We build dissolution test stations for pharmaceutical laboratories and fit each one to its customer's room.
We need a benchtop sampling robot: a needle gantry under a clear hood, with pumps and controls built in, that draws timed samples from a six-vessel bath into tubes and vials.

1. Quantity and cost: 60 a year, at a works cost of about EUR 7,500 each.
2. Place: 750 x 600 mm of bench, with a long side to the wall. One 600 mm end faces the aisle, where the operator stands; the bath is beyond the other. A shelf hangs 1,050 mm above the bench, and the hood must open fully under it.
3. Mass: at most 40 kg without glassware, for two people to lift.
4. Glassware: at least 108 tubes of 12 x 80 mm and 108 vials of 12 x 32 mm at once. The vials' caps have a 6 mm opening. Some sites use only one kind and must be able to fill the same racks with it. Some will later change to tubes of 12 x 150 mm.
5. A rack must not seat turned round.
6. Sampling: 3 ml into a tube or 1 ml into a vial, all six vessels within 6 minutes. The bath can start its tablets one after another. Beyond the sample, a vessel may lose 1.5 ml.
7. Media: aqueous buffers and 0.1 M hydrochloric acid at 37 °C. A leak must not reach the electrics.
8. Connections: PTFE lines of 1.6 x 1.0 mm, up to 1.5 m long, from the bath and the rinse bottle; a 7 mm waste hose; 230 V, 150 W; two 9-pin RS-232 ports, for bath and laboratory computer.
9. The needle's drive must carry 0.2 kg of attachments.
10. Opening the hood must stop all motion, and a single electrical fault must not defeat this.
11. Our fitters must be able to renew the sample line on site with hand tools.

---

**What the bench place decides**

The aisle end gets the keypad, the display and a door. The bath end gets the line unions, mains, serial ports and waste. Pumps and controls go into a housing 200 mm deep along the wall, and the racks stand in front of it.

Each rack has 13 x 10 places at 17.5 x 18.5 mm, so two hold 260. Side by side across the depth, even turned to their short side, they need 2 x 200 + 200 = 600 mm and leave nothing for a hood. They therefore stand one behind the other along the bench, with the rinse and waste trough after them.

**One rack for both kinds of glass**

A rack is a 30 mm polypropylene block with wells 10 mm deep in both faces, and a 3 mm aluminium guide plate on four posts. Plate up, it holds tubes; turned over, it holds vials. The tops then stand 299 and 300 mm above the bench, so one needle height clears both. Four pins locate each rack. One is 12 mm out of line, so a rack seats one way round only.

The racks stand on a platform 95 mm above a tray with the same pins. For 150 mm tubes the platform, its columns and their studs are unscrewed and the racks go on the tray. The tubes' tops then stand at 274 mm, and the needle, which reaches down to 196 mm, enters them by 78 mm.

**An arm through the wall, or a portal**

A portal needs a second rail along the front. A single arm through a slot in the housing's wall leaves the front free, provided that it is stiff enough. Its spine is a 60 x 40 x 5 mm aluminium angle (I = 62,700 mm⁴). With 1.2 kg of tower and attachments 265 mm out, it sags 11.8 N x 265³ / (3 x 69,000 x 62,700) = 0.02 mm. Its open section, loaded 53 mm beside the corner, also twists by 11.8 N x 53 x 265 / (26,000 x 3,960) = 0.0016, which lowers the needle, 80 mm out, by 0.13 mm.

The 60 x 15 mm beam under the rail gives more. At mid-span it bends about 0.13 mm, and the arm's 5 N m twist it enough to lower the needle another 0.15 mm. That is 0.4 mm in height, against 8 mm between the guide foot and the vials. Sideways, a 1.6 mm needle has 2.2 mm all round in a 6 mm cap; the play of rack and vial takes 0.5 + 0.25 mm of it, the arm's twist 0.02. The portal is not needed.

**Three axes, three drives**

The wells span 368.5 x 210 mm; the axes travel 400 and 216 mm, which also takes the needle to a flushing place.

- **Along the bench:** a screw of 8 mm lead would turn at 1,500 rpm for 200 mm/s, where a stepper has little torque left. A 20-tooth belt pulley needs 300 rpm. Half of the motor's 0.55 N m on a 6.37 mm radius gives 43 N. Moving 3.5 kg at 2 m/s² takes 7 N plus friction.
- **Along the arm:** a Tr8 x 8 screw at 50 % efficiency turns half of 0.42 N m into about 80 N. The tower needs about 1 N at 1 m/s², plus friction and the cable chain.
- **Needle:** a 28 mm motor with a Tr6 x 4 screw gives 40 N at 42 % efficiency. Slide and attachments weigh 2.6 N. Below 50 % the screw does not run back, so no brake is fitted; that so steep a thread holds without current is to be tested. That is thin margin with a hand below when the hood cuts the current, so a spring must carry slide and attachments. Its pull of 2.6 N over 117 mm of travel, and its place beside motor and rail, have still to be worked out.

Miniature profile rails of 15, 12 and 9 mm guide them. The 15 mm rail has two blocks 114 mm apart, because it holds the whole arm square. Polyurethane buffers end each travel, and fork light barriers set the zero.

**One needle and six pumps**

Six needles would sample all vessels at once, but need six lines through the chains and a wider tower. The bath can stagger its tablets, so one needle will do if it is quick enough.

Each vessel has its own reversible piston pump of 15 ml/min. A single pump behind a selector valve costs less, but its head would carry liquid from vessel to vessel. The pump fills up to 2 ml of line between bath and manifold and about 1.9 ml of shared line, drives 1 ml out into the trough, and delivers 3 ml. Then it runs backward and returns the 3.9 ml left. That is 11.8 ml, or 47 s; with 9 s of moves, at most 56 s a vessel.

The shared line has a 1.0 mm bore and loses about 0.25 bar over 2.4 m. A 0.5 mm bore would hold a quarter as much but take 16 times the pressure, 4 bar, and the rollers of the rinse pump on the same manifold lift at 1.5.

**Wet below, dry above**

The pumps sit low, their axes 96 mm above the bench, over a drip tray with its own drain. Supply, controller and pump board stand at 384 mm on a shelf that reaches to the wall and shuts them off from the slot. The sample line leaves the housing below the wall and runs outside it. The sample touches PTFE, PEEK, ceramic, PVDF and the 316 needle.

**The hood and its interlock**

Panes, door and lid are 3 mm acrylic. The lid swings up and back, and at its highest reaches 934 mm above the bench. With 55 mm left behind the housing, it would come to rest against the room's wall at about 145 degrees. Two acetal stops, screwed through the roof into the end plates, therefore catch it at 110, where its own weight holds it open. Lid, door and front pane each face a reed switch with two contacts, in two separate channels. Each channel holds one of two relays in series in the motor supply, so either cuts all drives and pumps. The processor compares the channels and stays locked if they differ.

**Making 60 a year to the cost aim**

A EUR 30,000 mould would add EUR 500 to each machine of a year's output. Nothing is moulded to order:

- Covers are 5052 aluminium sheet, laser-cut, folded and powder coated. The same covers in steel would add about 9 kg (1.8 dm³ x 5.2 kg/dm³) and use up the mass limit.
- Frame and axis parts are milled or sawn from 6061. Paired dowels meet one hole and one slot, so hole spacing need not be exact.
- Base, runners and rack blocks are cut from polypropylene sheet, which stands the acid.
- Panes are laser-cut; only the lid is bent hot.
- Rails, motors, pumps, valve, chains and hinges are bought.

**Lines, assembly and service**

One chain carries the leads and the sample line to the arm, a shorter one goes on to the tower. The links' bars are split, so finished leads press in. A new sample line is drawn in behind the old one and gets its ferrules afterwards.

Base, end plates and beam come first, then pumps and rail. The arm is built on the bench and dowelled to its seat. Electrics, end covers, wall, tower, station, racks and hood follow. The shield over the rail draws out backward once the rear cover is off and the leads that hang behind it are unplugged.

**Check against the brief**

- **Cost:** not costed; quotes and work times must show the EUR 7,500 before release. One needle, no moulds, and steppers without encoders serve it.
- **Place:** met, 673 x 545 mm with hose tails and thumb screws. The lid clears the shelf at 934 mm and opens fully, to its stops at 110 degrees; its edge then stands above the housing, about 150 mm short of the room's wall. The door swings into the aisle.
- **Mass:** estimated at 30 to 35 kg; to be weighed.
- **Glassware:** met, 130 places a rack, either kind, and 150 mm tubes on the tray.
- **Rack seating:** met.
- **Sampling:** at most 5.6 minutes for six vessels and 1 ml lost, by calculation; to be tested.
- **Media:** met in the pump bay, missed on chains, arm and tower. Supply and boards are above the pumps and walled off, but the sample line shares chains, arm and tower with leads, motors and sensors, which a leak there can reach; from the long chain it can also follow the leads down through the wall's grommet to the boards. The line needs a second tube round it there, closed at the tower so that a leak is pushed back to the drip tray, and drip guards at its joints. Ties, clips and grommets, which the bundle already fills, must be widened for it; that the chains take it is to be tested. The needle's life in acid is to be tested. Rack plates, rack posts, platform, columns and station rods are bare aluminium, which spilt acid attacks; they must be powder coated like the tray.
- **Connections:** met, with one hose to the waste. The drip tray's drain needs a second 7 mm hose, which a Y-piece with a check valve, packed with the machine, joins to the first. The tray is too shallow to press the valve open, so the Y-piece is set 300 mm below the bench top; the valve opens at 20 mbar, or 204 mm of water. With one pump running, motors at full coil current take at most 105 W and the rest about 19 W; these 124 W stay within 150 W at the mains if the supply is at least 83 % efficient, which its data sheet must show.
- **0.2 kg at the needle:** met, 2.6 N of 40 N.
- **Interlock:** missed for the needle, which may sink without current as long as it has no spring. Two channels cut all drives and pumps; to be tested with faults set.
- **Sample line:** needs hand tools only; drawing it in over the full length is to be tested.

Weak spots remain. The open door has no stay: its hinges stop it at 95 degrees and bear only about 16 N at the knob. Someone walking into it can break it off, so a stay must take the load, and both the stay and the 3 mm pane it holds must be worked out for that. The long chain's loop is held open by the spring of its leads, which is not yet measured; near the door it leans on a clear strip. There is no stop button: opening the door must serve as one, and if the risk assessment finds that too little, a button is added below the keypad before release. Nor is there a crash sensor: a wrongly taught height can bend the needle or break glass. The controller therefore lowers it at a current too weak to break glass, to be found by test. Lost steps show only at the next homing, so the controller must home before and after each round, and flag its samples if steps were lost.

The needle's spring, the second tube with its drip guards and wider ties, clips and grommets, the door's stay, the coating of rack plates, rack posts, platform, columns and station rods, and the Y-piece are not in the model that follows yet, and I hold its release for all of them.

design.py (build123d, millimetres) builds the pieces and their assembly, and ends with product, the parts list, where each made piece names the folder of its shop programs. Its other words: bodies: what moves as one, the first standing still; joins: how the copies of a body hold; joints: a tree, each at 0 in the pose drawn; stops: copies that meet at the end of a range; loops: pins that close a linkage; couples: gears, screws, belts and cables; cables: drawn only; order: each copy with the way it comes from, and how far; show: about six seconds of the product at work; yearly: how many are made in a year; spec: the ratings, loads, sizes and flows of such a product; drives: what moves each axis; tools: tool points with their payload; unit: two parts of one bought reducer or screw. Part 1 of 5:

FILE: design.py
"""DSR sampling robot: a three-axis needle gantry under a clear hood, with pumps and controls in the housing behind it."""

import cmath
import math
from functools import cache
from itertools import accumulate

from build123d import *


# The machine's origin is on the floor, under the wall's face at the keypad end. Its axis X runs along y, its axis Y along x.
PX, NX, PY, NY, PZ, NZ = (1, 0, 0), (-1, 0, 0), (0, 1, 0), (0, -1, 0), (0, 0, 1), (0, 0, -1)

# ---------------------------------------------------------------- standards
PITCH = {2.5: 0.45, 3: 0.5, 4: 0.7, 5: 0.8, 6: 1, 6.35: 0.907, 10: 1}  # 6.35: 1/4-28 flat-bottom fluid port; 10: M10 x 1
CLEAR = {2.5: 2.9, 3: 3.4, 4: 4.5, 5: 5.5, 10: 10.5}
SINK = {3: 6, 4: 8, 5: 10}  # counterbores
CONE = {3: 6.72, 4: 8.96, 5: 11.2}  # countersinks, ISO 10642
CLINCH_HOLE = {3: 4.2, 4: 5.4}
STANDOFF_D = 4.2
SHEET, BEND_R = 1.5, 1.5  # covers and panels
STEEL, STEEL_R = 2, 1  # cheeks and small brackets
PANE = 3
NEMA17, NEMA17_HOLES = 42.3, 31
NEMA11, NEMA11_HOLES = 28, 23
PILOT = 22  # centring boss of both motor sizes
BEARING_D, BEARING_W, JOURNAL, BEARING_SEAT, FLOATING_SEAT = 16, 5, 5, 15.985, 16.02  # 625, seats N7 and G7
BEARING_FLANGE_D, BEARING_FLANGE = 18, 1  # F625
GROMMET, LOOM_SLOT, LOOM_HOLE = 10, 20, 16  # with its split grommet or bush out, each opening passes the loom's plugs
DOWEL_D, DOWEL_L, STOP_PIN_D, STOP_PIN_L, STOP_PIN_PROUD = 5, 16, 2, 6, 1.5  # ISO 2338 m6, in reamed holes
TAIL_THREAD = 15  # M10 x 1 hose tails and plug
PORT_D, PORT_CORE, PORT_DEPTH, PORT_FLOOR = 6.35, 5.45, 6, 9  # 1/4-28 flat-bottom port
LINE_D, LINE_BORE = 1.6, 1  # PTFE tube 1/16 x 0.040 inch, the bore
# Miniature profile rails: width, height, hole pitch, counterbore depth, height over the block, gap under it, block width, length, holes along, across, thread depth
RAIL = {15: (15, 10, 40, 4.5, 16, 4, 32, 42.1, 20, 25, 4), 12: (12, 8, 25, 4.5, 13, 3, 27, 34.7, 15, 20, 3.5), 9: (9, 6.5, 20, 3.5, 10, 2, 20, 28.9, 10, 15, 3)}

# ---------------------------------------------------------------- axes
ARM_Y, ARM_Z, NEEDLE_X = 288, 309, -167
ARM = Location((0, ARM_Y, ARM_Z))  # origin of the arm's pieces: under its middle, at the wall
TOWER = Location((NEEDLE_X, ARM_Y, ARM_Z))  # origin of the tower's pieces: under the Y carriage's middle
X_RANGE, Y_RANGE, Z_RANGE = (-130, 270), (-95, 121), (-115, 2)  # from buffer to buffer; X runs from 12 before the first row of wells to the trough's bay, Y 3 past the outer columns
X_HOME, Y_HOME, Z_HOME = X_RANGE[0] + 6, Y_RANGE[1] - 1.5, Z_RANGE[1] - 1  # each flag cuts its beam between the last working place and the buffer
NEEDLE_Y = -52  # beside the arm's middle

# ---------------------------------------------------------------- base and housing
LENGTH, DEPTH, TOP = 620, 200, 610
MID = LENGTH / 2
FOOT_H, DECK = 8, 20  # feet
BASE_X, BASE_Y, BASE_R = (-324, DEPTH), (-35, 627), 10
FEET = [(x, y) for x in (-290, -152, 10, 170) for y in (45, MID, LENGTH - 45)]
PLATE = 10
NEAR, FAR = 3, LENGTH - SHEET - PLATE  # where the two end plates begin
END_Y = (NEAR + PLATE / 2, FAR + PLATE / 2)
INNER_X = (SHEET, DEPTH - SHEET)
PLATE_TOP = TOP - SHEET
REAR_T = 1
REAR_X = INNER_X[1] + REAR_T
PLATE_WINDOWS = [((22, 178), (44, 230)), ((80, 178), (248, 384)), ((22, 178), (412, 588))]
NEAR_WINDOW = ((22, 100), (296, 384))
PLATE_FEET_X = (30, 170)
SIDE_X = (11, DEPTH - 11)  # screws through the end plates' uprights
WALL_Z, WALL_SCREW_Z, FLANGE_SCREW_Z = (253, 606), (258, 413), 580
SLOT_Y, SLOT_Z = (26, 598), (307, 359)
FLANGE_Z, FLANGE_MID_Z = 574, 589  # the top cover's front flange, and its middle screw
TOP_SCREW_X = (24, 37, 124, 188)
REAR_SCREW_Z, FAR_PANEL_Z = (40, 313, 550), (60, 333, 530)  # screws of rear cover and far panel
GUARD_X, GUARD_Y, GUARD_TOP = -14, (10, LENGTH - 10), 265.5
GUARD_SCREWS = [(52 + 219 * k, 260) for k in range(3)]  # all short of the station, so that a driver reaches them from the front
WALL_GROMMET = (582, 470)  # inside the chain's far bend
INLET, EARTH, FAN, SERIAL = (135, 452), (97, 430), (135, 540), [(60, 450), (60, 490)]  # on the far panel
LINE_PORTS, UNION_THREAD = [(35, 72 + 24 * k) for k in range(7)], 12  # unions for the lines from the bath, over the drip tray
SIGHT_HOLE = (25, 308)  # in the far end plate
FAN_HOLES, INLET_HOLES, SERIAL_HOLES = 50, 40, 25
CHASSIS_EARTH = (SIDE_X[1], EARTH[1])  # on the far end plate

# Keypad end
COVER_X = (3, DEPTH - 3)
LIP_Y, LIP = NEAR - STEEL, 24  # the covers' lips lie on the cheeks' flanges
BROW_Y, CHIN_Y, BELLY_Y = -12, -38.5, -35
SEAM_Z = 367
BROW_R, COVER_R = 4, 8.5
COVER_SCREW_Z = (35, 352, 379)
CHEEK_SCREW_Z = (164, 425, 594)  # behind the door's hinges and at the top
SLANT = math.atan2(BROW_Y - CHIN_Y, PLATE_TOP - SEAM_Z - 1)
PANEL = Plane((0, BROW_Y, PLATE_TOP), x_dir=PX, z_dir=(0, -math.cos(SLANT), math.sin(SLANT)))  # the upper cover's slanted face
KEYPAD, KEYPAD_SIZE, FILM = (100.5, -73.5), (175, 80), 0.8
KEY = 15
KEYS = [(30, -45.5), (30, -63.5), *((56 + 19 * k, -54.5) for k in range(3)), *((116.5 + 19 * k, -82.5) for k in range(4))]
LCD, LCD_WINDOW, LCD_HOLES = (143.5, -54), (76, 25), (93, 55)  # 20 x 4 module, board 98 x 60
KEY_TAIL = (56, -106)
PANEL_POST = 10
DISPLAY_BOARD, DISPLAY_BOARD_SIZE = (57, -72), (62, 54)

# ---------------------------------------------------------------- X drive, under the shield's floor
BEAM_X, BEAM_Z = (10, 70), (242, 257)
BEAM_SCREW_X, BEAM_DOWEL_X, BEAM_MID_Z = (20, 60), 40, sum(BEAM_Z) / 2
X_RAIL_X, X_RAIL_L = 30, 570
X_RAIL_PINS = [(X_RAIL_X - (RAIL[15][0] + STOP_PIN_D) / 2, MID + s * 240) for s in (-1, 1)]  # each rail is pushed against two pins and then screwed down
X_BLOCKS = (-100, 14)  # from the arm's middle
CARRIAGE_X, CARRIAGE_Y, CARRIAGE_T = (3, 80), (-133, 38.5), 10
SEAT_X, SEAT_Y, SEAT_T, SEAT_H = (CARRIAGE_X[0], 48), (-58, 32), 10, 26  # the arm's seat, from ARM
CARRIAGE_Z = (-SEAT_H - CARRIAGE_T, -SEAT_H)
RIB_X, RIB_SCREW_X, RIB_SINK = (SEAT_X[0], 22), 10, 4.5  # the seat's rib passes between the wall and the shield
RIB_SCREWS, RIB_DOWELS = ([(RIB_SCREW_X, y) for y in row] for row in ((-48, -24, 0, 24), (-36, 12)))
RIB_DOWEL_PROUD, DOWEL_FLOAT, DOWEL_PLAY = 7, 0.5, 0.02  # of two dowels one meets a hole, and one a slot that lets it float toward the other
SHOULDER_X, SHOULDER_H = X_RAIL_X - RAIL[15][6] / 2, 2  # the two blocks bear on it
BELT_X, BELT_Z, BELT_W, BELT_TEETH = 98, 276, 9, 550
PULLEY_TEETH, BELT_PITCH, BELT_BACK, BELT_LAND = 20, 2, 0.38, 0.25
PULLEY_R = PULLEY_TEETH * BELT_PITCH / (2 * math.pi)
PULLEY_Y = 45
IDLER_Y = PULLEY_Y + (BELT_TEETH - PULLEY_TEETH) * BELT_PITCH / 2
DRIVE_PLATE_T, DRIVE_PLATE_X, DRIVE_SCREW_X, DRIVE_SCREW_Y = 5, (52, 120), 61, 12
DRIVE_TOP = BEAM_Z[1] + DRIVE_PLATE_T
IDLER_SPACER, IDLER_W = 7.5, 13
CLAMP_X, CLAMP_Y, CLAMP_H, CLAMP_T = BELT_X - PULLEY_R + BELT_LAND, -25, 25, 3
CLAMP_Z = BELT_Z - ARM_Z
CLAMP_SCREWS = [(CLAMP_Y, CLAMP_Z + s * 8.5) for s in (-1, 1)]
BRACKET_SCREWS = [(CLAMP_Y + s * 9, sum(CARRIAGE_Z) / 2) for s in (-1, 1)]
BUFFER_D, BUFFER_L, X_BUFFER = 12, 12, (60, ARM_Z + sum(CARRIAGE_Z) / 2)  # polyurethane, on the end plates
FLAG_REACH, FLAG_W = 5.5, 8  # from a flag's screw to its blade; the blade's width
X_FLAG = (52.5, -4)
X_SENSOR = Plane((X_FLAG[0] + FLAG_REACH, ARM_Y + X_HOME + X_FLAG[1] - FLAG_W / 2, BEAM_Z[1]), x_dir=PX, z_dir=PZ)
SENSOR_LUG = 7  # from a light barrier's beam to its screw

# ---------------------------------------------------------------- arm, from ARM
ARM_X, ARM_W, ARM_H, CAP_T = (-311, -1), 64, 46, 2
ARM_IN, ARM_CEILING = ARM_W / 2 - SHEET - 0.1, ARM_H - SHEET
TOP_SLOT_X, TOP_SLOT_Y, TOP_SLOT_W = (-286, -22), -20.5, 10.4
SIDE_SLOT_X, SIDE_SLOT_Z = (-272, -34), (8, 12.5)
ARM_SCREW_X, ARM_SCREW_Z = (-305, -6), 12
SPINE_X, SPINE_SECTION, SPINE_WALL = (ARM_X[0] + CAP_T, 57), (60, 40), 5
WEB_Y = ARM_IN - SPINE_WALL
CAP_X, ROOT_X, MOTOR_PLATE_X = -290, (-14, 9), (49, 57)
SCREW_Z, Y_LEAD, Y_SCREW_D, CAP_SEAT = 31, 8, 8, 5.5
Y_RAIL_X, Y_RAIL_L = -152, 272
Y_RAIL_PINS = [(Y_RAIL_X + s * 112, (RAIL[12][0] + STOP_PIN_D) / 2) for s in (-1, 1)]
COUPLING_JOURNAL, COUPLING_FLAT = 4, 1.6  # under the M5 thread's core, so that the lock nut passes
CAP_FEET, ROOT_FEET, MOTOR_FEET = [(-298, y) for y in (-20, 16)], [(-2, y) for y in (-20, 16)], [(53, y) for y in (-9, 9)]
SPINE_BOLTS = [(x, y) for x in (17.5, 42.5) for y in (-18, 14)]
SPINE_DOWELS = [(X_RAIL_X, y) for y in (-23, 19)]  # set the arm square to X
WING_X, WING_Y, BLOCK_H = 3, -48, 42
WING_SCREWS, WING_PIN, WING_PIN_D, WING_PIN_L = [(-39, 7), (-39, 24)], (-39, 15.5), 3, 12
WING_SINK_D, WING_SINK, BLOCK_SINK = 8.5, 2.4, 20
BLOCK_FLOAT = 0.5  # round the wing's pin and all four screws of the carriage block: the two dowels alone place the arm
BLOCK_X, BLOCK_Y = (ROOT_X[1], 34), (SEAT_Y[0], -31)
BLOCK_SCREWS = [(28, y) for y in (-51, -38)]
Y_BUFFER, Y_BUFFER_D, Y_BUFFER_L = (-20, 30), 10, 10  # gives 0.8 under the drive's peak of 160 N; nothing else meets within 3
ARM_GROMMETS, THROAT = [(-9, 17), (-187, 19.5)], 8  # the first hole is open to the cover's end
LOOM_R, LOOM_Z, LOOM_CLIP_X = 3.6, 12, (-55, -102, -149)  # the loom lies in clips on the spine's web, under the carriage
LOOM_Y = WEB_Y - 1.2 - LOOM_R

# ---------------------------------------------------------------- Y carriage and tower, from TOWER
SADDLE_X, SADDLE_Y, SADDLE_Z = (-18, 22), (-28, 14), (SPINE_WALL + RAIL[12][4], 42)
FIN_X, FIN_Y = (SADDLE_X[0], -SADDLE_X[0]), (TOP_SLOT_Y - 4.5, TOP_SLOT_Y + 4.5)
FIN_SCREWS, FOOT_SCREWS = [(s * 14, -21.5) for s in (-1, 1)], [(s * 4.3, -21) for s in (-1, 1)]
FIN_PINS, FIN_PIN_PROUD = [(s * 9.6, -21.5) for s in (-1, 1)], 2.5  # locate the tower
FOOT_W, FOOT_Z, STRIPPER_Z = 14, (8.7, 11.7), -1  # beside the arm the foot reaches down to 8 over the vials, whose wells are 10 deep
FOOT_KEY_W, FOOT_KEY_Y, FOOT_KEY_H, FOOT_KEY_PLAY = 3, (-27, FIN_Y[1]), 2.5, 0.04
NUT_SCREWS = [(0, SCREW_Z + s * 8) for s in (-1, 1)]
Y_FLAG = (17.5, -17.7)  # far enough ahead that the foot stays 10 from the sensor
Y_SENSOR = Plane((NEEDLE_X + Y_HOME + Y_FLAG[0] + FLAG_W / 2, Y_FLAG[1] - FLAG_REACH, SPINE_WALL), x_dir=NY, z_dir=PZ)  # from ARM
TOWER_X, TOWER_Y, TOWER_Z, TOWER_CAP_T = (-24, 27), (-47, -12), (48, 277), 3
CORE_X, CORE_Y = (TOWER_X[0] + SHEET + 0.1, TOWER_X[1] - SHEET - 0.1), (TOWER_Y[0] + SHEET, -17)  # room inside the cover
TOWER_BASE_TOP, TOWER_PLUG_Z = 58, 270
TOWER_SLOT_W, TOWER_SLOT_Z = 12, (TOWER_BASE_TOP, 213)
LOW_SCREW_Z, HIGH_SCREW_Z = 53, 273.5
LOW_SCREW_X, HIGH_SCREW_X, SIDE_SCREW_Y = (-12, 14), (-17, 20), -34
Z_RAIL_X, Z_RAIL_Z, Z_RAIL_L = -10.5, 134, 150
Z_RAIL_PINS = [(Z_RAIL_X - (RAIL[9][0] + STOP_PIN_D) / 2, Z_RAIL_Z + s * 50) for s in (-1, 1)]
Z_SCREW, Z_LEAD, Z_SCREW_D = (11, -31), 4, 6
Z_PLATE_Z = (212, 217.5)
MOTOR_RELIEF, MOTOR_RELIEF_Z = 1, (Z_PLATE_Z[1] - 0.3, TOWER_PLUG_Z)  # across the spine, so that only its pilot places the Z motor
BASE_TIES, PLATE_TIES, CAP_TIES = [(x, LOW_SCREW_Z) for x in (-6, 6)], [(x, sum(Z_PLATE_Z) / 2) for x in (-18, -7)], [(0, HIGH_SCREW_Z)]  # screws through the tower's spine
SPINE_CABLE_HOLES = [(-12, 240), (4, 202)]
SLIDE_X, SLIDE_Y, SLIDE_Z = (-22, 23), (-44, CORE_Y[1] - RAIL[9][4]), (180, 199)
SLIDE_MID = sum(SLIDE_Z) / 2
Z_NUT_SCREWS = [(Z_SCREW[0] + s * 7.5, Z_SCREW[1]) for s in (-1, 1)]
Z_SENSOR = Plane((19, CORE_Y[1], 205), x_dir=NX, z_dir=NY)
Z_BUFFER, Z_BUFFER_D, Z_BUFFER_L = (-8, -32), 8, 7  # gives 0.5 under the drive's peak of 79 N; nothing else meets within 1.5
SLIDE_STEP_X, SLIDE_STEP_Z = 6, SLIDE_Z[1] - 3  # at the bumper the slide stays 4 under its sensor
NOSE_D, NOSE_Z, TONGUE_T, HOLDER_SCREW = 10, (177, 207), 4, (3, -38.5)
NEEDLE_D, NEEDLE_BORE, NEEDLE_Z = 1.6, 1.0, (2, 227)
UNION_L = 26
BUSH_NECK, BUSH_GRIP = 4.08, FOOT_Z[1] - FOOT_Z[0]
BRACKET_X, BRACKET_Y, BRACKET_Z, BRACKET_T = -10, 44, (68, 94), 3
BRACKET_FEET = [(7, 75), (7, 88)]
POST_X, POST_Y, POST_SCREWS = (-16, BRACKET_X), (34, 44), [(39, 76), (39, 90)]
NOZZLE, NOZZLE_Z = (-4, 53), (6, 40)  # passes beside the station's hexagon knob and over its small one
TOE_Z, TOE_R = (19, 26), 4  # post and toe pass over the hexagon knob
VALVE = Plane((11, TOWER_Y[1], 150), x_dir=PX, z_dir=PY)  # on the back of the tower's spine
VALVE_W, VALVE_T, VALVE_HOLES, COIL_D, COIL_L = 28, 11, 21, 19, 20
VALVE_SCREWS = [(s * VALVE_HOLES / 2, s * VALVE_HOLES / 2) for s in (-1, 1)]
VALVE_PORTS = {"line": 180, "needle": 270, "waste": 90}  # degrees round its body, one in each of three sides

# ---------------------------------------------------------------- energy chains
LINK, LINK_H, LINK_W = 20, 12, 14
LINK_SHOULDER, LINK_PLAY = 6.5, 0.2  # from a pin to the face that stops the link before it; degrees of play at each stop
ANCHOR_DROP, ANCHOR_HOLE, ANCHOR_T, ANCHOR_TIE, ANCHOR_CHEEK = 7.5, 20, 2.7, 11, 14
ANCHOR_SWING = (-3, 90)  # the Y chain's first link pivots freely in its bracket, but for the cover under it
ANGLE_REACH, ANGLE_HOLE = 9, 10  # chain angles
CHAIN_X, CHAIN_FLOOR = -ANGLE_REACH, ARM_H + ANCHOR_DROP
# The X chain is one length: it rises from its fixed end at the far corner, bends over onto the upper run, and comes back through the loop to the arm
X_CHAIN_TOP, X_CHAIN_END, X_CHAIN_LINKS = 500, -31, 41
X_CHAIN_R = 38  # at the links' stops; the loop stands wider open
TAIL_Y, TAIL_LINKS = 613, 5  # the upright part
BEND_LINKS, BEND_STEP = 4, 16.5  # the far bend, in degrees a link
OPEN_LINKS = 2  # these let the loom in, next to the bend's top link
GUIDE_X, GUIDE_Y, GUIDE_Z, GUIDE_T = (CHAIN_X - LINK_W / 2, 0), 5, (380, 570), 4  # over the first rows of vials the loop climbs this clear strip, and stays off the door and its hinges
GUIDE_GAP = 7.8  # from the strip to the pins of a link that leans on it
Y_CHAIN_R, Y_CHAIN_LINKS, Y_CHAIN_Y, Y_CHAIN_X, Y_CHAIN_END = 24, 10, 18, -149, 1
Y_CHAIN_TOP = CHAIN_FLOOR + 2 * Y_CHAIN_R

# ---------------------------------------------------------------- hood
FRAME_X, POST_W = (-320, -308), 22
HOOD_TOP, BAR_Z, GUSSET_Z, GUSSET_Y, CORNER_R = TOP - PANE, 584, 566, 39, 9
POST_Y_MID = (POST_W / 2, LENGTH - POST_W / 2)
FRAME_MID = sum(FRAME_X) / 2
POST_FEET = [(FRAME_MID, y + s * 5.5) for y in POST_Y_MID for s in (-1, 1)]
TIE_D, TIES = 12, [(17, 589.5), (LENGTH - 17, 589.5)]
THUMB_TOP, THUMB_Z = [(MID - 118, 596), (MID + 118, 596)], 272
PANE_Z = (DECK + 2, 561)
LID_X, LID_SKIRT, LID_PLAY = (-319, -4), 564, 1.5  # play between each skirt and the frame
END_PANE_Z = (100, 480)  # its screws in the far post
HINGE_L, HINGE_PIN_D, HINGE_RISE, LEAF_T, LEAF_W, LEAF_HOLE, LEAF_PITCH = 50, 3, 3.5, 2.5, 19, 11, 31
LID_AXIS, LID_HINGES = (-2.5, TOP + HINGE_RISE), (47, MID, LENGTH - 47)
LID_OPEN, LID_STOP_X, LID_STOP_W, LID_STOP_FOOT, LID_STOP_SINK = 110, (6, 12, 18, 43), 10, 12, 8  # the stops on the roof end the lid's swing past upright, short of the room's wall
DOOR_AXIS, DOOR_HINGES = (-HINGE_RISE, -PANE - HINGE_RISE), (163.5, 417.5)
LID_LEAF_Y = [y + s * LEAF_PITCH / 2 for y in LID_HINGES for s in (-1, 1)]
DOOR_LEAF_Z = [z + s * LEAF_PITCH / 2 for z in DOOR_HINGES for s in (-1, 1)]
KNOB, KNOB_D, KNOB_L = (-296, 326), 18, 28
FRAME_PLATE, FRAME_PLATE_HOLES = (18, 30), (10, 20)  # behind the joints of posts and bar
FRAME_PLATE_SCREWS = [(y + a * FRAME_PLATE_HOLES[0] / 2, GUSSET_Z + b * FRAME_PLATE_HOLES[1] / 2) for y in POST_Y_MID for a in (-1, 1) for b in (-1, 1)]
# The hood's catch and switches, and their leads' way under the base
CATCH, DOOR_SWITCH, LID_SWITCH, REED_L = (FRAME_MID, 110), (FRAME_MID, 48), (FRAME_MID, 590), 10
PANE_SWITCH = (POST_Y_MID[0], 78)
LID_MAGNET, LID_LEAD_Z = (LID_SWITCH[0] + 1, LID_SWITCH[1]), HOOD_TOP - REED_L - 11
LEAD_X, LEAD_Y, LEAD_D, LEAD_HOLE = (FRAME_X[1] + 6, 150), (21.5, LENGTH - 21.5), 2.4, 7
CHANNEL_W, CHANNEL_DEPTH = 8, 6  # routed in the base's underside: the leads lie sunk, away from hands and bench
CLIP_REACH, CLIP_R, CLIP_BORE = 8, 3.4, 5  # from a clip's screw to its loop; the loop
BASE_CLIPS = [(x, y - CLIP_REACH) for y in LEAD_Y for x in (-260, -135, -10, 115)]
POST_CLIPS = [(POST_Y_MID[1] + 5, z) for z in (200, 440)]

# ---------------------------------------------------------------- tray, platform, racks
RUNNER_X, RUNNER_Y, RUNNER_T = (-227, -79), (25, 511), 15
RUNNER_WINDOW, RUNNER_WINDOW_Z, RUNNER_PITCH = 143, (37, 74), 157
RUNNER_FEET = (32, 504)
TRAY_X, TRAY_Y, TRAY_TOP, SKIRT = (-244, -63), (11, 526), 104, 32
TRAY_SCREWS = [(405, 83), (477, 83)]
TRAY_ANGLE = Plane((RUNNER_X[0] + RUNNER_T / 2, 456, TRAY_TOP - SHEET), x_dir=PX, z_dir=PZ)  # under the flush stud in the tray
PLATFORM_X, PLATFORM_Y, PLATFORM_TOP, PLATFORM_T = (-241, -63), (97, 507), 199, 4
PLATFORM_WINDOW = (110, 160)  # under each rack
COLUMN_D, COLUMNS = 8, [(x, y) for x in RUNNER_X for y in (128, 304, 480)]
RACK_X, RACK_Y = -154, (201, 403)
RACK_SIZE, RACK_WAIST, RACK_EAR, RACK_R = (234, 200), 189, 14, 8
PLACES, PLACE_PITCH = (13, 10), (17.5, 18.5)
RACK_BLOCK_T, RACK_POST_L, RACK_PLATE_T, WELL_D, WELL_DEPTH, GUIDE_D = 30, 46, 3, 12.5, 10, 14
RACK_H = RACK_BLOCK_T + RACK_POST_L + RACK_PLATE_T
RACK_POSTS = [(a * 5.5 * PLACE_PITCH[0], b * 4 * PLACE_PITCH[1]) for a in (-1, 1) for b in (-1, 1)]
WELLS = [((i - (PLACES[0] - 1) / 2) * PLACE_PITCH[0], (j - (PLACES[1] - 1) / 2) * PLACE_PITCH[1]) for j in range(PLACES[1]) for i in range(PLACES[0])]
NOTCH_X, KEY_NOTCH_X, NOTCH_Y = 62, 50, 96  # the far pin on the wall's side is out of line, so that a rack seats one way round only
RACK_NOTCHES = [(-NOTCH_X, -NOTCH_Y), (NOTCH_X, -NOTCH_Y), (-NOTCH_X, NOTCH_Y), (KEY_NOTCH_X, NOTCH_Y)]
PIN_D, PIN_H, NOTCH_D, RACK_POST_D = 6, 10, 7, 7
PINS = [(RACK_X + x, y0 + y) for y0 in RACK_Y for x, y in RACK_NOTCHES]
TUBE_D, TUBE_L, TUBE_WALL, TUBE_TIP_D, TUBE_TAPER = 12, 80, 0.8, 5, 22
VIAL_L, VIAL_CAP_D, VIAL_CAP_Z, VIAL_CAP_RIBS = 32, 13, 18, 18

# ---------------------------------------------------------------- rinse and waste station
STAND_X, STAND_Y, STAND_TOP, STAND_TOE = (-291, -25), (533, 617), 185, 516
STAND_FEET = [(-284, 524), (-32, 524)]
RODS, ROD_D = [(-285, 605), (-34, 605)], 12
HOLDER_X, HOLDER_Y, HOLDER_TOP = (-279, -91), 541, 291
HOLDER_EAR, HOLDER_WINDOW = 8, ((-267, -103), (556, 595))  # its foot lies under the trough, with an ear under each rod
TROUGH_X, TROUGH_Y, TROUGH_Z, TROUGH_T = (-268, -46), (545, 615), (STAND_TOP + SHEET, 280), 4
BAR_X, BAR_Y, BAR_TOP = (-297, -25), (571, 618), 301.5
STRIP_Y = (584, BAR_Y[1])
WASTE_HOLE, STRIP_KNOB = (-258, 605), (-162, 608)
BAY_X, BAY_Y, BAY_Z = (-86, -62), (499, TROUGH_Y[0]), (200, 235)  # the trough reaches forward to the needle, behind the tube rack
BAY_W, BAY_NOSE, BAY_FLOOR = 16, 2, BAY_Z[0] + TROUGH_T
WASH = (sum(BAY_X) / 2, 505)  # where the needle dips into the bay
LEG_WINDOW = ((-200, -45), (45, 160))
DRAIN, DRAIN_D, DRAIN_COLLAR = (-257, 584), 10, 14
DRAIN_X, DRAIN_Y, DRAIN_Z, DRAIN_BORE_Z = (-281, -221), (545, STAND_Y[1] - SHEET), (55, 135), 88
DRAIN_SCREWS = [(-268, 115), (-234, 115)]
OUTLET, OUTLET_HOLE = (DRAIN[0], DRAIN_BORE_Z), 18  # the waste hose's tail, through the far side
SPIGOT_D, SPIGOT_L, GROOVE_D, GROOVE_Z = 12, 10, 9.6, (-6, -4)  # for an O-ring 9.5 x 1.5

# ---------------------------------------------------------------- pump bay and electrics
BULKHEAD_X, BULKHEAD_TOP, BULKHEAD_Y = BEAM_X[1], BEAM_Z[1] - 2, (110, MID, LENGTH - 110)
BULKHEAD_FOOT_X = 84
PUMP_Y, RINSE_PUMP_Y, PUMP_Z, PUMP_HOLES = [80 + 72 * k for k in range(6)], 530, 96, 54
PUMP_PORTS, PUMP_PORT_R, PUMP_PORT_Z, PUMP_BOSS_D = (180, 0), 18, 42, 11  # inlet and outlet, in degrees round the head
MANIFOLD, MANIFOLD_D, MANIFOLD_T, MANIFOLD_HOLES = (404, 182), 50, 14, 36
MANIFOLD_PORTS = [22.5 - 45 * k for k in range(8)]  # degrees from the top: the six pumps, the rinse pump, the line
DRIP_X, DRIP_Y, DRIP_TOP, DRIP_WALL = (GUARD_X + SHEET + 0.5, BULKHEAD_X - 0.5), (40, FAR - 0.5), DECK + 20, 3
DRIP_OUTLET, DRIP_GATE = (55, DECK + 8), 18  # its hose tail leaves through a notch in the far end plate and panel
SHELF_X, SHELF_Z = (SHEET + 0.5, 128), 384
SHIELD_X, SHIELD_Z, SHIELD_LIP, SHIELD_T = (RIB_X[1] + 2, SHELF_X[1]), (291, 381), 6, 1
SHIELD_SCREWS = [(y, 372) for y in (40, MID, LENGTH - 40)]
SHELF_SCREWS = [(40, 398), (105, 398)]
SHELF_TOP, BOARD_POST, BOARD_T, BOARD_INSET, BOARD_R = SHELF_Z + SHEET, 8, 1.6, 4, 2
BOARD_Z = SHELF_Z + BOARD_POST
CONTROLLER, CONTROLLER_SIZE = (72, 120), (96, 160)
PUMP_BOARD, PUMP_BOARD_SIZE = (72, 300), (96, 160)
SUPPLY, SUPPLY_HOLES = (72, 475), (77, 117)
# Sockets on the boards: pin 1, from the board's middle
SOCKET_PITCH, MOTOR_SOCKETS = 2.5, [(40, 50 - 32 * k) for k in range(3)]
CONTROLLER_SOCKETS = {"24 V": (-28, 72), "pumps": (-6, 72), "host": (16, 72), "bath": (30, 72), **{f"{axis} motor": at for axis, at in zip("XYZ", MOTOR_SOCKETS)}, "X home": (40, -52),
                      "arm": (6, -72), "display": (-30, -72), "pane": (-42, 64), "lid": (-42, 51), "door": (-42, 38), "fan": (-42, 23)}
INDEX_SOCKETS = [(40, y) for y in (63, 31, -30)]
PUMP_SOCKETS = {"controller": (-8, -72), "rinse": (10, 72),
                **{f"{name} {k}": at for name, row in (("pump", MOTOR_SOCKETS), ("index", INDEX_SOCKETS)) for k, at in enumerate(row + [(-x, -y) for x, y in row], 1)}}
DISPLAY_SOCKETS = {"controller": (-20, 21), "LCD": (22, 9), "keys": (-12, -22)}


# ================================================================ features
def grid(middle, size):
    """The four corners of a rectangle."""
    return [(middle[0] + a * size[0] / 2, middle[1] + b * size[1] / 2) for a in (-1, 1) for b in (-1, 1)]


def on_x(x, points):
    return [(x, y, z) for y, z in points]


def on_y(y, points):
    return [(x, y, z) for x, z in points]


def on_z(z, points):
    return [(x, y, z) for x, y in points]


def on_plane(plane, points, z=0):
    return [tuple(plane.from_local_coords((x, y, z))) for x, y in points]


def board_holes(middle, size):
    """In the corners, and half way along a long board."""
    w, h = (side - 2 * BOARD_INSET for side in size)
    return grid(middle, (w, h)) + [(middle[0] + s * w / 2, middle[1]) for s in (-1, 1) if h > 100]


def rail_holes(size, length, middle=0):
    pitch = RAIL[size][2]
    count = int((length - 12) // pitch) + 1
    return [middle + (k - (count - 1) / 2) * pitch for k in range(count)]


def facing(points, way):
    """Places whose -z points along the way that a drill or screw goes."""
    return [Location(Plane(p, z_dir=-Vector(way))) for p in points]


def turned(profile):
    """A solid of revolution about z from its half section."""
    return Solid.revolve(Face(Wire.make_polygon([(r, 0, z) for r, z in profile])), 360, Axis.Z)


def block(x, y, z, mode=Mode.ADD):
    """A box between limits."""
    with Locations((sum(x) / 2, sum(y) / 2, sum(z) / 2)):
        Box(abs(x[1] - x[0]), abs(y[1] - y[0]), abs(z[1] - z[0]), mode=mode)


def boss(points, way, d, length):
    with Locations(*facing(points, way)):
        Cylinder(d / 2, length, align=(Align.CENTER, Align.CENTER, Align.MAX))


def bore(points, way, steps):
    """Holes of the half section (radius, depth)."""
    with Locations(*facing(points, way)):
        add(turned([(0, 0), *((r, -depth) for r, depth in steps), *([(0, -steps[-1][1])] if steps[-1][0] else [])]), mode=Mode.SUBTRACT)


def drill(points, way, d, depth):
    bore(points, way, [(d / 2, 0), (d / 2, depth)])


def tap(points, way, m, depth):
    """Blind tapped holes: the core hole goes three pitches deeper and ends in the drill's point."""
    core, end = (m - PITCH[m]) / 2, depth + 3 * PITCH[m]
    bore(points, way, [(m / 2, 0), (m / 2, depth), (core, depth), (core, end), (0, end + 0.6 * core)])


def ream(points, way, d, depth):
    """Blind holes for dowels, which end in the drill's point."""
    bore(points, way, [(d / 2, 0), (d / 2, depth), (0, depth + 0.3 * d)])


def counterbore(points, way, m, sink, depth):
    bore(points, way, [(SINK[m] / 2, 0), (SINK[m] / 2, sink), (CLEAR[m] / 2, sink), (CLEAR[m] / 2, depth)])


def countersink(points, way, m, depth):
    bore(points, way, [(CONE[m] / 2, 0), (CLEAR[m] / 2, (CONE[m] - CLEAR[m]) / 2), (CLEAR[m] / 2, depth)])


def port_seats(angles, r, z):
    """The mouths of fluid ports round a body, each with its z pointing outward."""
    return [Rotation(0, 0, angle) * Location((r, 0, z), (0, 90, 0)) for angle in angles]


def fluid_ports(seats):
    """1/4-28 flat-bottom ports."""
    with Locations(*seats):
        add(turned([(0, 0), (PORT_D / 2, 0), (PORT_D / 2, -PORT_DEPTH), (PORT_CORE / 2, -PORT_DEPTH), (PORT_CORE / 2, -PORT_FLOOR), (0, -PORT_FLOOR)]), mode=Mode.SUBTRACT)


def pad(u, v, r=0, mode=Mode.ADD):
    """A rectangle between limits, in a sketch."""
    with Locations((sum(u) / 2, sum(v) / 2)):
        if r:
            RectangleRounded(u[1] - u[0], v[1] - v[0], r, mode=mode)
        else:
            Rectangle(u[1] - u[0], v[1] - v[0], mode=mode)


def rounded(corners):
    """An outline through (u, v) or (u, v, radius), anticlockwise."""
    with BuildSketch() as outline:
        Polygon(*[c[:2] for c in corners], align=None)
        for u, v, r in (c for c in corners if len(c) == 3):
            fillet(outline.vertices().sort_by_distance((u, v, 0))[0], r)
    return outline.sketch


def folded(path, t=SHEET, radii=BEND_R):
    """The section of a bent sheet. The path is one face, the metal lies to its left, the radii are the inside ones."""
    points = [Vector(p) for p in path]
    ways = [(b - a).normalized() for a, b in zip(points, points[1:])]
    left = [Vector(-w.Y, w.X) for w in ways]
    radii = radii if isinstance(radii, tuple) else (radii,) * (len(path) - 2)
    face, back = [path[0]], [tuple(points[0] + left[0] * t)[:2]]
    for k, r in enumerate(radii):
        convex = ways[k].cross(ways[k + 1]).Z > 0
        corner = points[k + 1] + (left[k] + left[k + 1]) * (t / (1 + left[k].dot(left[k + 1])))
        face.append((*path[k + 1], r + t * convex))
        back.append((corner.X, corner.Y, r + t * (not convex)))
    return rounded([*face, path[-1], tuple(points[-1] + left[-1] * t)[:2], *back[::-1]])


def along_x(section, x, mode=Mode.ADD):
    """Extrudes a (y, z) section between two x."""
    extrude(Plane.YZ.offset(x[0]) * section, x[1] - x[0], PX, mode=mode)


def along_y(section, y, mode=Mode.ADD):
    """Extrudes an (x, z) section between two y."""
    extrude(Plane.XZ.offset(-y[0]) * section, y[1] - y[0], PY, mode=mode)


def along_z(section, z, mode=Mode.ADD):
    extrude(Plane.XY.offset(z[0]) * section, z[1] - z[0], PZ, mode=mode)


def oblong(u, v, r):
    """A rectangle between limits with round corners."""
    with BuildSketch() as outline:
        pad(u, v, r)
    return outline.sketch


def slot(middle, length, width, rotation=0):
    with BuildSketch() as outline:
        with Locations(middle):
            SlotOverall(length, width, rotation=rotation)
    return outline.sketch


def about(middle, size):
    return [(m - s / 2, m + s / 2) for m, s in zip(middle, size)]


# ================================================================ base and housing
def make_base():
    with BuildPart() as base:
        along_z(oblong(BASE_X, BASE_Y, BASE_R), (FOOT_H, DECK))
        thick = DECK - FOOT_H
        countersink(on_z(FOOT_H, [(x, y) for x in PLATE_FEET_X for y in END_Y]), PZ, 5, thick)
        countersink(on_z(FOOT_H, POST_FEET + [(x, y) for x in RUNNER_X for y in RUNNER_FEET]), PZ, 4, thick)
        tap(on_z(FOOT_H, FEET + BASE_CLIPS), PZ, 3, 8)
        drill(on_z(FOOT_H, STAND_FEET + [(BULKHEAD_FOOT_X, y) for y in BULKHEAD_Y]), PZ, 4, thick)
        for y in LEAD_Y:
            along_z(slot((sum(LEAD_X) / 2, y), LEAD_X[1] - LEAD_X[0] + CHANNEL_W, CHANNEL_W), (FOOT_H, FOOT_H + CHANNEL_DEPTH), Mode.SUBTRACT)
            drill([(x, y, FOOT_H) for x in LEAD_X], PZ, LEAD_HOLE, thick)
    return base.part


def end_plate(y, outward, top, windows):
    """What the two end plates share."""
    outer, inner = (y + PLATE, y) if outward > 0 else (y, y + PLATE)
    inward, middle = (0, -outward, 0), y + PLATE / 2
    with BuildPart() as plate:
        with BuildSketch() as outline:
            pad(INNER_X, (DECK, top))
            for x, z in windows:
                pad(x, z, 8, Mode.SUBTRACT)
        along_y(outline.sketch, (y, y + PLATE))
        counterbore([(x, outer, BEAM_MID_Z) for x in BEAM_SCREW_X], inward, 5, 5.5, PLATE)
        drill([(BEAM_DOWEL_X, outer, BEAM_MID_Z)], inward, DOWEL_D, PLATE)  # reamed for the dowel
        countersink(on_y(outer, SHELF_SCREWS), inward, 4, PLATE)
        drill(on_y(outer, [X_BUFFER]), inward, 3, PLATE)
        tap([(x, middle, DECK) for x in PLATE_FEET_X], PZ, 5, 15)
        tap([(INNER_X[0], middle, z) for z in (*WALL_SCREW_Z, FLANGE_SCREW_Z)], PX, 3, 6.5)
        tap([(INNER_X[1], middle, z) for z in REAR_SCREW_Z], NX, 3, 6)
        tap([(x, middle, top) for x in TOP_SCREW_X], NZ, 3, 6.5)
    return plate.part


def make_near_end_plate():
    with BuildPart() as plate:
        add(end_plate(NEAR, -1, PLATE_TOP - SHEET, [*PLATE_WINDOWS, NEAR_WINDOW]))
        drill([(x, NEAR, z) for x in SIDE_X for z in COVER_SCREW_Z], PY, CLEAR[4], PLATE)
        drill([(x, NEAR, z) for x in SIDE_X for z in CHEEK_SCREW_Z], PY, 4, PLATE)
    return plate.part


def drip_gate():
    return oblong((DRIP_OUTLET[0] - DRIP_GATE / 2, DRIP_OUTLET[0] + DRIP_GATE / 2), (0, DRIP_OUTLET[1] + DRIP_GATE / 2), 7)


def make_far_end_plate():
    with BuildPart() as plate:
        add(end_plate(FAR, 1, PLATE_TOP, PLATE_WINDOWS))
        drill([(x, FAR, z) for x in SIDE_X for z in FAR_PANEL_Z], PY, 3, PLATE)
        drill(on_y(FAR, [CHASSIS_EARTH]), PY, 4, PLATE)
        drill(on_y(FAR, [SIGHT_HOLE]), PY, 6, PLATE)
        tap(on_x(INNER_X[0], [TAIL_SCREW[1:]]), PX, 3, 6.5)
        along_y(drip_gate(), (FAR, FAR + PLATE), Mode.SUBTRACT)
    return plate.part


def tail_pins():
    """The X chain from its fixed end, up and over the far bend to the upper run."""
    steps = [Vector(0, 0, LINK)] * TAIL_LINKS + [Vector(0, -LINK, 0).rotate(Axis.X, -BEND_STEP * k) for k in range(BEND_LINKS, 0, -1)]
    return list(accumulate(steps, initial=Vector(CHAIN_X, TAIL_Y, X_CHAIN_TOP - sum(step.Z for step in steps))))


def links(pins, axis):
    return [Plane(a, x_dir=b - a, z_dir=axis) for a, b in zip(pins, pins[1:])]


TAIL_PINS = tail_pins()
TAIL = links(TAIL_PINS[1:-1], PX)
MOUNTS = links(TAIL_PINS[:2], PX) + links(TAIL_PINS[-2:], PX)
TAIL_ANGLE = Plane(MOUNTS[0].from_local_coords((LINK / 2, ANCHOR_DROP + STEEL, ANGLE_REACH)), x_dir=NX, z_dir=MOUNTS[0].y_dir)
X_ANGLE = Plane(MOUNTS[1].from_local_coords((LINK / 2, ANCHOR_DROP, ANGLE_REACH)), x_dir=NX, z_dir=-MOUNTS[1].y_dir)
TAIL_SCREW, X_ANGLE_SCREW = (on_plane(angle, [(STEEL, 0)], -ANGLE_HOLE)[0] for angle in (TAIL_ANGLE, X_ANGLE))
Y_ANGLE = Plane((BRACKET_X, Y_CHAIN_Y, Y_CHAIN_TOP - ANCHOR_DROP), x_dir=NX, z_dir=PZ)  # from TOWER
WALL_NUTS = [X_ANGLE_SCREW[1:], (MID, FLANGE_MID_Z)]


def make_wall():
    with BuildPart() as wall:
        with BuildSketch() as outline:
            pad((NEAR, LENGTH), WALL_Z)
            pad(SLOT_Y, SLOT_Z, 1, Mode.SUBTRACT)
        along_x(outline.sketch, (0, SHEET))
        drill([(0, y, z) for y in END_Y for z in (*WALL_SCREW_Z, FLANGE_SCREW_Z)], PX, CLEAR[3], SHEET)
        drill(on_x(0, [TAIL_SCREW[1:]]), PX, CLEAR[3], SHEET)
        drill(on_x(0, WALL_NUTS), PX, CLINCH_HOLE[3], SHEET)
        drill(on_x(0, GUARD_SCREWS), PX, STANDOFF_D, SHEET)
        along_x(slot(WALL_GROMMET, LOOM_SLOT, GROMMET, 90), (0, SHEET), Mode.SUBTRACT)
    return wall.part


def make_top_cover():
    with BuildPart() as cover:
        along_y(folded([(DEPTH, TOP), (-SHEET, TOP), (-SHEET, FLANGE_Z)]), (NEAR, LENGTH))
        drill([(x, y, TOP) for x in TOP_SCREW_X for y in END_Y], NZ, CLEAR[3], SHEET)
        drill([(LID_AXIS[0] + LEAF_HOLE, y, TOP) for y in LID_LEAF_Y], NZ, CLINCH_HOLE[4], SHEET)
        drill(on_x(0, [(y, FLANGE_SCREW_Z) for y in END_Y] + [(MID, FLANGE_MID_Z)]), NX, CLEAR[3], SHEET)
        drill(on_x(0, TIES), NX, 4, SHEET)  # for the tie rods' studs
    return cover.part


def make_rear_cover():
    with BuildPart() as cover:
        along_y(folded([(REAR_X - 16, DECK), (REAR_X, DECK), (REAR_X, PLATE_TOP), (REAR_X - 16, PLATE_TOP)], REAR_T, REAR_T), (NEAR, LENGTH))
        for y in ((NEAR, NEAR + PLATE + 7), (FAR - 4, LENGTH)):  # the flanges end between the end plates
            for z in ((DECK, DECK + 2.5), (PLATE_TOP - 2.5, PLATE_TOP)):
                block((REAR_X - 16, REAR_X), y, z, Mode.SUBTRACT)
        drill([(REAR_X, y, z) for y in END_Y for z in REAR_SCREW_Z], NX, CLEAR[3], REAR_T)
        with BuildSketch() as vents:
            with Locations((130, 110), (130, 450)):
                with GridLocations(12, 0, 12, 1):
                    SlotOverall(60, 4, rotation=90)
        along_x(vents.sketch, (INNER_X[1], REAR_X), Mode.SUBTRACT)
    return cover.part


def make_far_panel():
    with BuildPart() as panel:
        with BuildSketch() as outline:
            pad(INNER_X, (DECK, PLATE_TOP), 1)
            pad(*about(INLET, (27.5, 47.5)), 1.5, Mode.SUBTRACT)  # C14 inlet with switch
            for socket in SERIAL:
                pad(*about(socket, (18.4, 10.4)), 2, Mode.SUBTRACT)  # D-sub 9
            for k in range(-3, 4):
                with Locations((FAN[0], FAN[1] + 7 * k)):
                    SlotOverall(round(2 * math.sqrt(27**2 - (7 * k) ** 2)), 4, mode=Mode.SUBTRACT)
        along_y(outline.sketch, (LENGTH - SHEET, LENGTH))
        drill([(x, LENGTH, z) for x in SIDE_X for z in FAR_PANEL_Z], NY, CLEAR[3], SHEET)
        drill([(x + s * SERIAL_HOLES / 2, LENGTH, z) for x, z in SERIAL for s in (-1, 1)], NY, CLEAR[3], SHEET)
        drill([(INLET[0] + s * INLET_HOLES / 2, LENGTH, INLET[1]) for s in (-1, 1)], NY, CLINCH_HOLE[3], SHEET)
        drill(on_y(LENGTH, grid(FAN, (FAN_HOLES, FAN_HOLES)) + [EARTH]), NY, CLEAR[4], SHEET)
        drill(on_y(LENGTH, LINE_PORTS), NY, CLEAR[10], SHEET)
        along_y(drip_gate(), (LENGTH - SHEET, LENGTH), Mode.SUBTRACT)
    return panel.part

def make_guard():
    with BuildPart() as guard:
        along_x(oblong(GUARD_Y, (DECK, GUARD_TOP), 2), (GUARD_X, GUARD_X + SHEET))
        drill(on_x(GUARD_X, GUARD_SCREWS), PX, CLEAR[3], SHEET)
    return guard.part


def cheek():
    """The black side of the keypad end, which follows the outline of the two covers."""
    proud = 0.5
    outline = rounded([(0, DECK), (0, TOP), (BROW_Y - proud, TOP, 6), (CHIN_Y - proud, SEAM_Z + 0.5, 10), (-26, SEAM_Z + 0.5), (-24.5, SEAM_Z - 0.5), (BELLY_Y - proud, SEAM_Z - 0.5, 10), (BELLY_Y - proud, DECK, 10)])
    with BuildPart() as side:
        along_x(outline, (0, STEEL))
        along_z(folded([(20, NEAR), (0, NEAR), (0, -1)], STEEL, STEEL_R), (DECK, TOP))
        block((COVER_X[0], 20), (0, NEAR), (PLATE_TOP - 2, TOP), Mode.SUBTRACT)
        drill([(SIDE_X[0], NEAR, z) for z in COVER_SCREW_Z + CHEEK_SCREW_Z], NY, CLEAR[4], STEEL)
    return side.part


def make_front_cheek():
    with BuildPart() as side:
        add(cheek())
        drill([(0, DOOR_AXIS[1] - LEAF_HOLE, z) for z in DOOR_LEAF_Z], PX, CLINCH_HOLE[4], STEEL)
    return side.part


def make_rear_cheek():
    with BuildPart() as side:
        add(mirror(cheek(), Plane.YZ.offset(DEPTH / 2), mode=Mode.PRIVATE))
    return side.part


PANEL_POSTS = grid(LCD, LCD_HOLES) + board_holes(DISPLAY_BOARD, DISPLAY_BOARD_SIZE)
INTO_PANEL = tuple(-PANEL.z_dir)


def make_upper_cover():
    chin = SEAM_Z + 1
    with BuildPart() as cover:
        along_x(folded([(NEAR + 13, PLATE_TOP), (BROW_Y, PLATE_TOP), (CHIN_Y, chin), (LIP_Y, chin), (LIP_Y, chin + LIP)], SHEET, (BROW_R, COVER_R, BEND_R)), COVER_X)
        with BuildSketch(PANEL):
            pad(*about(LCD, (LCD_WINDOW[0] + 1, LCD_WINDOW[1] + 1)), 1)
            pad(*about(KEY_TAIL, (20, 3)), 1)
        extrude(amount=-SHEET, mode=Mode.SUBTRACT)
        drill([(x, END_Y[0], PLATE_TOP) for x in TOP_SCREW_X], NZ, CLEAR[3], SHEET)
        drill([(x, LIP_Y, COVER_SCREW_Z[2]) for x in SIDE_X], NY, CLINCH_HOLE[4], SHEET)
    return cover.part


def make_lower_cover():
    top, bottom = SEAM_Z - 1, DECK + 1
    with BuildPart() as cover:
        along_x(folded([(LIP_Y, top - LIP), (LIP_Y, top), (BELLY_Y, top), (BELLY_Y, bottom), (LIP_Y, bottom), (LIP_Y, bottom + LIP)], SHEET, (BEND_R, COVER_R, COVER_R, BEND_R)), COVER_X)
        drill([(x, LIP_Y, z) for x in SIDE_X for z in COVER_SCREW_Z[:2]], NY, CLINCH_HOLE[4], SHEET)
    return cover.part


# ================================================================ pump bay and shelf
PUMP_SCREWS = [(y, PUMP_Z + s * PUMP_HOLES / 2) for y in (*PUMP_Y, RINSE_PUMP_Y) for s in (-1, 1)]
MANIFOLD_SCREWS = [(MANIFOLD[0] + s * MANIFOLD_HOLES / 2, MANIFOLD[1]) for s in (-1, 1)]
BOARD_POSTS = board_holes(CONTROLLER, CONTROLLER_SIZE) + board_holes(PUMP_BOARD, PUMP_BOARD_SIZE)


def make_bulkhead():
    with BuildPart() as wall:
        along_y(folded([(BULKHEAD_X, BULKHEAD_TOP), (BULKHEAD_X, DECK), (BULKHEAD_FOOT_X + 8, DECK)]), (NEAR + PLATE + 3, FAR - 3))
        with BuildSketch() as openings:
            for y in (*PUMP_Y, RINSE_PUMP_Y):
                pad(*about((y, PUMP_Z), (NEMA17 + 1, NEMA17 + 1)), 3)
        along_x(openings.sketch, (BULKHEAD_X, BULKHEAD_X + SHEET), Mode.SUBTRACT)
        drill(on_x(BULKHEAD_X, PUMP_SCREWS + MANIFOLD_SCREWS), PX, CLEAR[3], SHEET)
        drill([(BULKHEAD_X, y, BEAM_MID_Z) for y in BULKHEAD_Y], PX, CLEAR[4], SHEET)
        drill([(BULKHEAD_FOOT_X, y, DECK) for y in BULKHEAD_Y], PZ, CLEAR[4], SHEET)
    return wall.part


def make_drip_tray():
    """Lies under the pump heads and the unions, backs the guard's lower edge, and drains through the far end."""
    (left, right), (near, far) = [(low + DRIP_WALL, high - DRIP_WALL) for low, high in (DRIP_X, DRIP_Y)]
    boss_x, boss_y, r = DRIP_OUTLET[0] - 10, DRIP_Y[1] - TAIL_THREAD - 6, 6.5
    with BuildPart() as tray:
        along_z(oblong(DRIP_X, DRIP_Y, 3), (DECK, DRIP_TOP))
        along_z(rounded([(left, near, r), (right, near, r), (right, boss_y, r), (boss_x, boss_y, 2), (boss_x, far, r), (left, far, r)]), (DRIP_OUTLET[1] - 2.5, DRIP_TOP), Mode.SUBTRACT)
        along_z(oblong((left + 10, right), (boss_y - 20, boss_y), r), (DECK + DRIP_WALL, DRIP_TOP), Mode.SUBTRACT)  # sump
        bore(on_y(DRIP_Y[1], [DRIP_OUTLET]), NY, [(5, 0), (5, TAIL_THREAD + 2), (4.5, TAIL_THREAD + 2), (4.5, DRIP_Y[1] - boss_y)])  # M10 x 1
    return tray.part


def make_shelf():
    """Carries the electrics above all that is wet; it reaches to the wall, and so shuts them off from the slot."""
    y = (NEAR + PLATE, FAR)
    with BuildPart() as shelf:
        along_x(folded([(y[0], SHELF_Z + 22), (y[0], SHELF_Z), (y[1], SHELF_Z), (y[1], SHELF_Z + 22)]), (SHELF_X[0], SHELF_X[1] - 4))
        along_y(folded([(SHELF_X[1], SHELF_Z - 20), (SHELF_X[1], SHELF_TOP), (SHELF_X[1] - 6, SHELF_TOP)]), (y[0] + 4, y[1] - 4))
        drill(on_y(y[0], SHELF_SCREWS), PY, CLINCH_HOLE[4], SHEET)
        drill(on_y(y[1], SHELF_SCREWS), NY, CLINCH_HOLE[4], SHEET)
        drill(on_z(SHELF_Z, BOARD_POSTS), PZ, STANDOFF_D, SHEET)
        drill(on_z(SHELF_Z, grid(SUPPLY, SUPPLY_HOLES)), PZ, CLEAR[3], SHEET)
        drill(on_x(SHELF_X[1], SHIELD_SCREWS), NX, CLINCH_HOLE[3], SHEET)
    return shelf.part


def make_shield():
    """The plain floor and back of the recess behind the wall's slot. It shuts rail, belt and leads off from the samples, and draws out backward for work on them."""
    (front, back), (floor, top) = SHIELD_X, SHIELD_Z
    with BuildPart() as shield:
        along_y(folded([(front, floor + SHIELD_LIP), (front, floor), (back + SHIELD_T, floor), (back + SHIELD_T, top)], SHIELD_T, SHIELD_T), (NEAR + PLATE + 1, FAR - 1))
        drill(on_x(back, SHIELD_SCREWS), PX, CLEAR[3], SHIELD_T)
    return shield.part


def bare_board(size, hole):
    with BuildPart() as board:
        along_z(oblong(*about((0, 0), size), BOARD_R), (0, BOARD_T))
        drill(on_z(0, board_holes((0, 0), size)), PZ, hole, BOARD_T)
    return board.part


def make_controller_board():
    return bare_board(CONTROLLER_SIZE, 3.2)


def make_pump_board():
    return bare_board(PUMP_BOARD_SIZE, 3.2)


def make_display_board():
    return bare_board(DISPLAY_BOARD_SIZE, 2.7)


# ================================================================ X axis
DRIVE_SCREWS = [(DRIVE_SCREW_X, s * DRIVE_SCREW_Y) for s in (-1, 1)]
X_BLOCK_SCREWS = [p for y in X_BLOCKS for p in grid((X_RAIL_X, y), (RAIL[15][9], RAIL[15][8]))]


def make_x_beam():
    y = (NEAR + PLATE, FAR)
    with BuildPart() as beam:
        block(BEAM_X, y, BEAM_Z)
        for end, way in zip(y, (PY, NY)):
            tap([(x, end, BEAM_MID_Z) for x in BEAM_SCREW_X], way, 5, 17.5)
            ream([(BEAM_DOWEL_X, end, BEAM_MID_Z)], way, DOWEL_D, 10)
        ream(on_z(BEAM_Z[1], X_RAIL_PINS), NZ, STOP_PIN_D, STOP_PIN_L)
        tap([(X_RAIL_X, v, BEAM_Z[1]) for v in rail_holes(15, X_RAIL_L, MID)], NZ, 3, 8)
        tap([(x, v + dy, BEAM_Z[1]) for v in (PULLEY_Y, IDLER_Y) for x, dy in DRIVE_SCREWS], NZ, 4, 9)
        tap(on_plane(X_SENSOR, [(0, SENSOR_LUG)]), NZ, 3, 6)
        tap([(BEAM_X[1], v, BEAM_MID_Z) for v in BULKHEAD_Y], NX, 4, 8)
    return beam.part


def make_x_motor_plate():
    with BuildPart() as plate:
        along_z(oblong(DRIVE_PLATE_X, (-22, 22), 3), (0, DRIVE_PLATE_T))
        drill([(BELT_X, 0, 0)], PZ, PILOT + 0.1, DRIVE_PLATE_T)  # NEMA 17
        drill(on_z(0, grid((BELT_X, 0), (NEMA17_HOLES, NEMA17_HOLES))), PZ, CLEAR[3], DRIVE_PLATE_T)
        drill(on_z(0, DRIVE_SCREWS), PZ, CLEAR[4], DRIVE_PLATE_T)
    return plate.part


def make_idler_plate():
    """Its slots let it slide to tighten the belt."""
    with BuildPart() as plate:
        with BuildSketch():
            pad((DRIVE_PLATE_X[0], BELT_X + 10), (-22, 22), 3)
            with Locations(*DRIVE_SCREWS):
                SlotCenterToCenter(6, CLEAR[4], rotation=90, mode=Mode.SUBTRACT)
        extrude(amount=DRIVE_PLATE_T)
        drill([(BELT_X, 0, 0)], PZ, 5.1, DRIVE_PLATE_T)
    return plate.part


def make_x_carriage():
    (low, top), through = CARRIAGE_Z, CARRIAGE_T + SHOULDER_H
    with BuildPart() as carriage:
        along_z(oblong(CARRIAGE_X, CARRIAGE_Y, 2), CARRIAGE_Z)
        along_z(rounded([(CARRIAGE_X[0], CARRIAGE_Y[0], 2), (SHOULDER_X, CARRIAGE_Y[0]), (SHOULDER_X, CARRIAGE_Y[1]), (CARRIAGE_X[0], CARRIAGE_Y[1], 2)]), (low - SHOULDER_H, low))
        counterbore(on_z(top, X_BLOCK_SCREWS), NZ, 3, 3.5, CARRIAGE_T)
        ream(on_z(top, RIB_DOWELS), NZ, DOWEL_D, DOWEL_L - RIB_DOWEL_PROUD)
        drill(on_z(top, RIB_SCREWS), NZ, 4, through)
        drill(on_z(top, [X_FLAG]), NZ, 3, CARRIAGE_T)
        tap(on_x(CARRIAGE_X[1], BRACKET_SCREWS), NX, 4, 9)
    return carriage.part


def dowel_slot(middle, d, rotation=0):
    return slot(middle, d + 2 * DOWEL_FLOAT, d + DOWEL_PLAY, rotation)
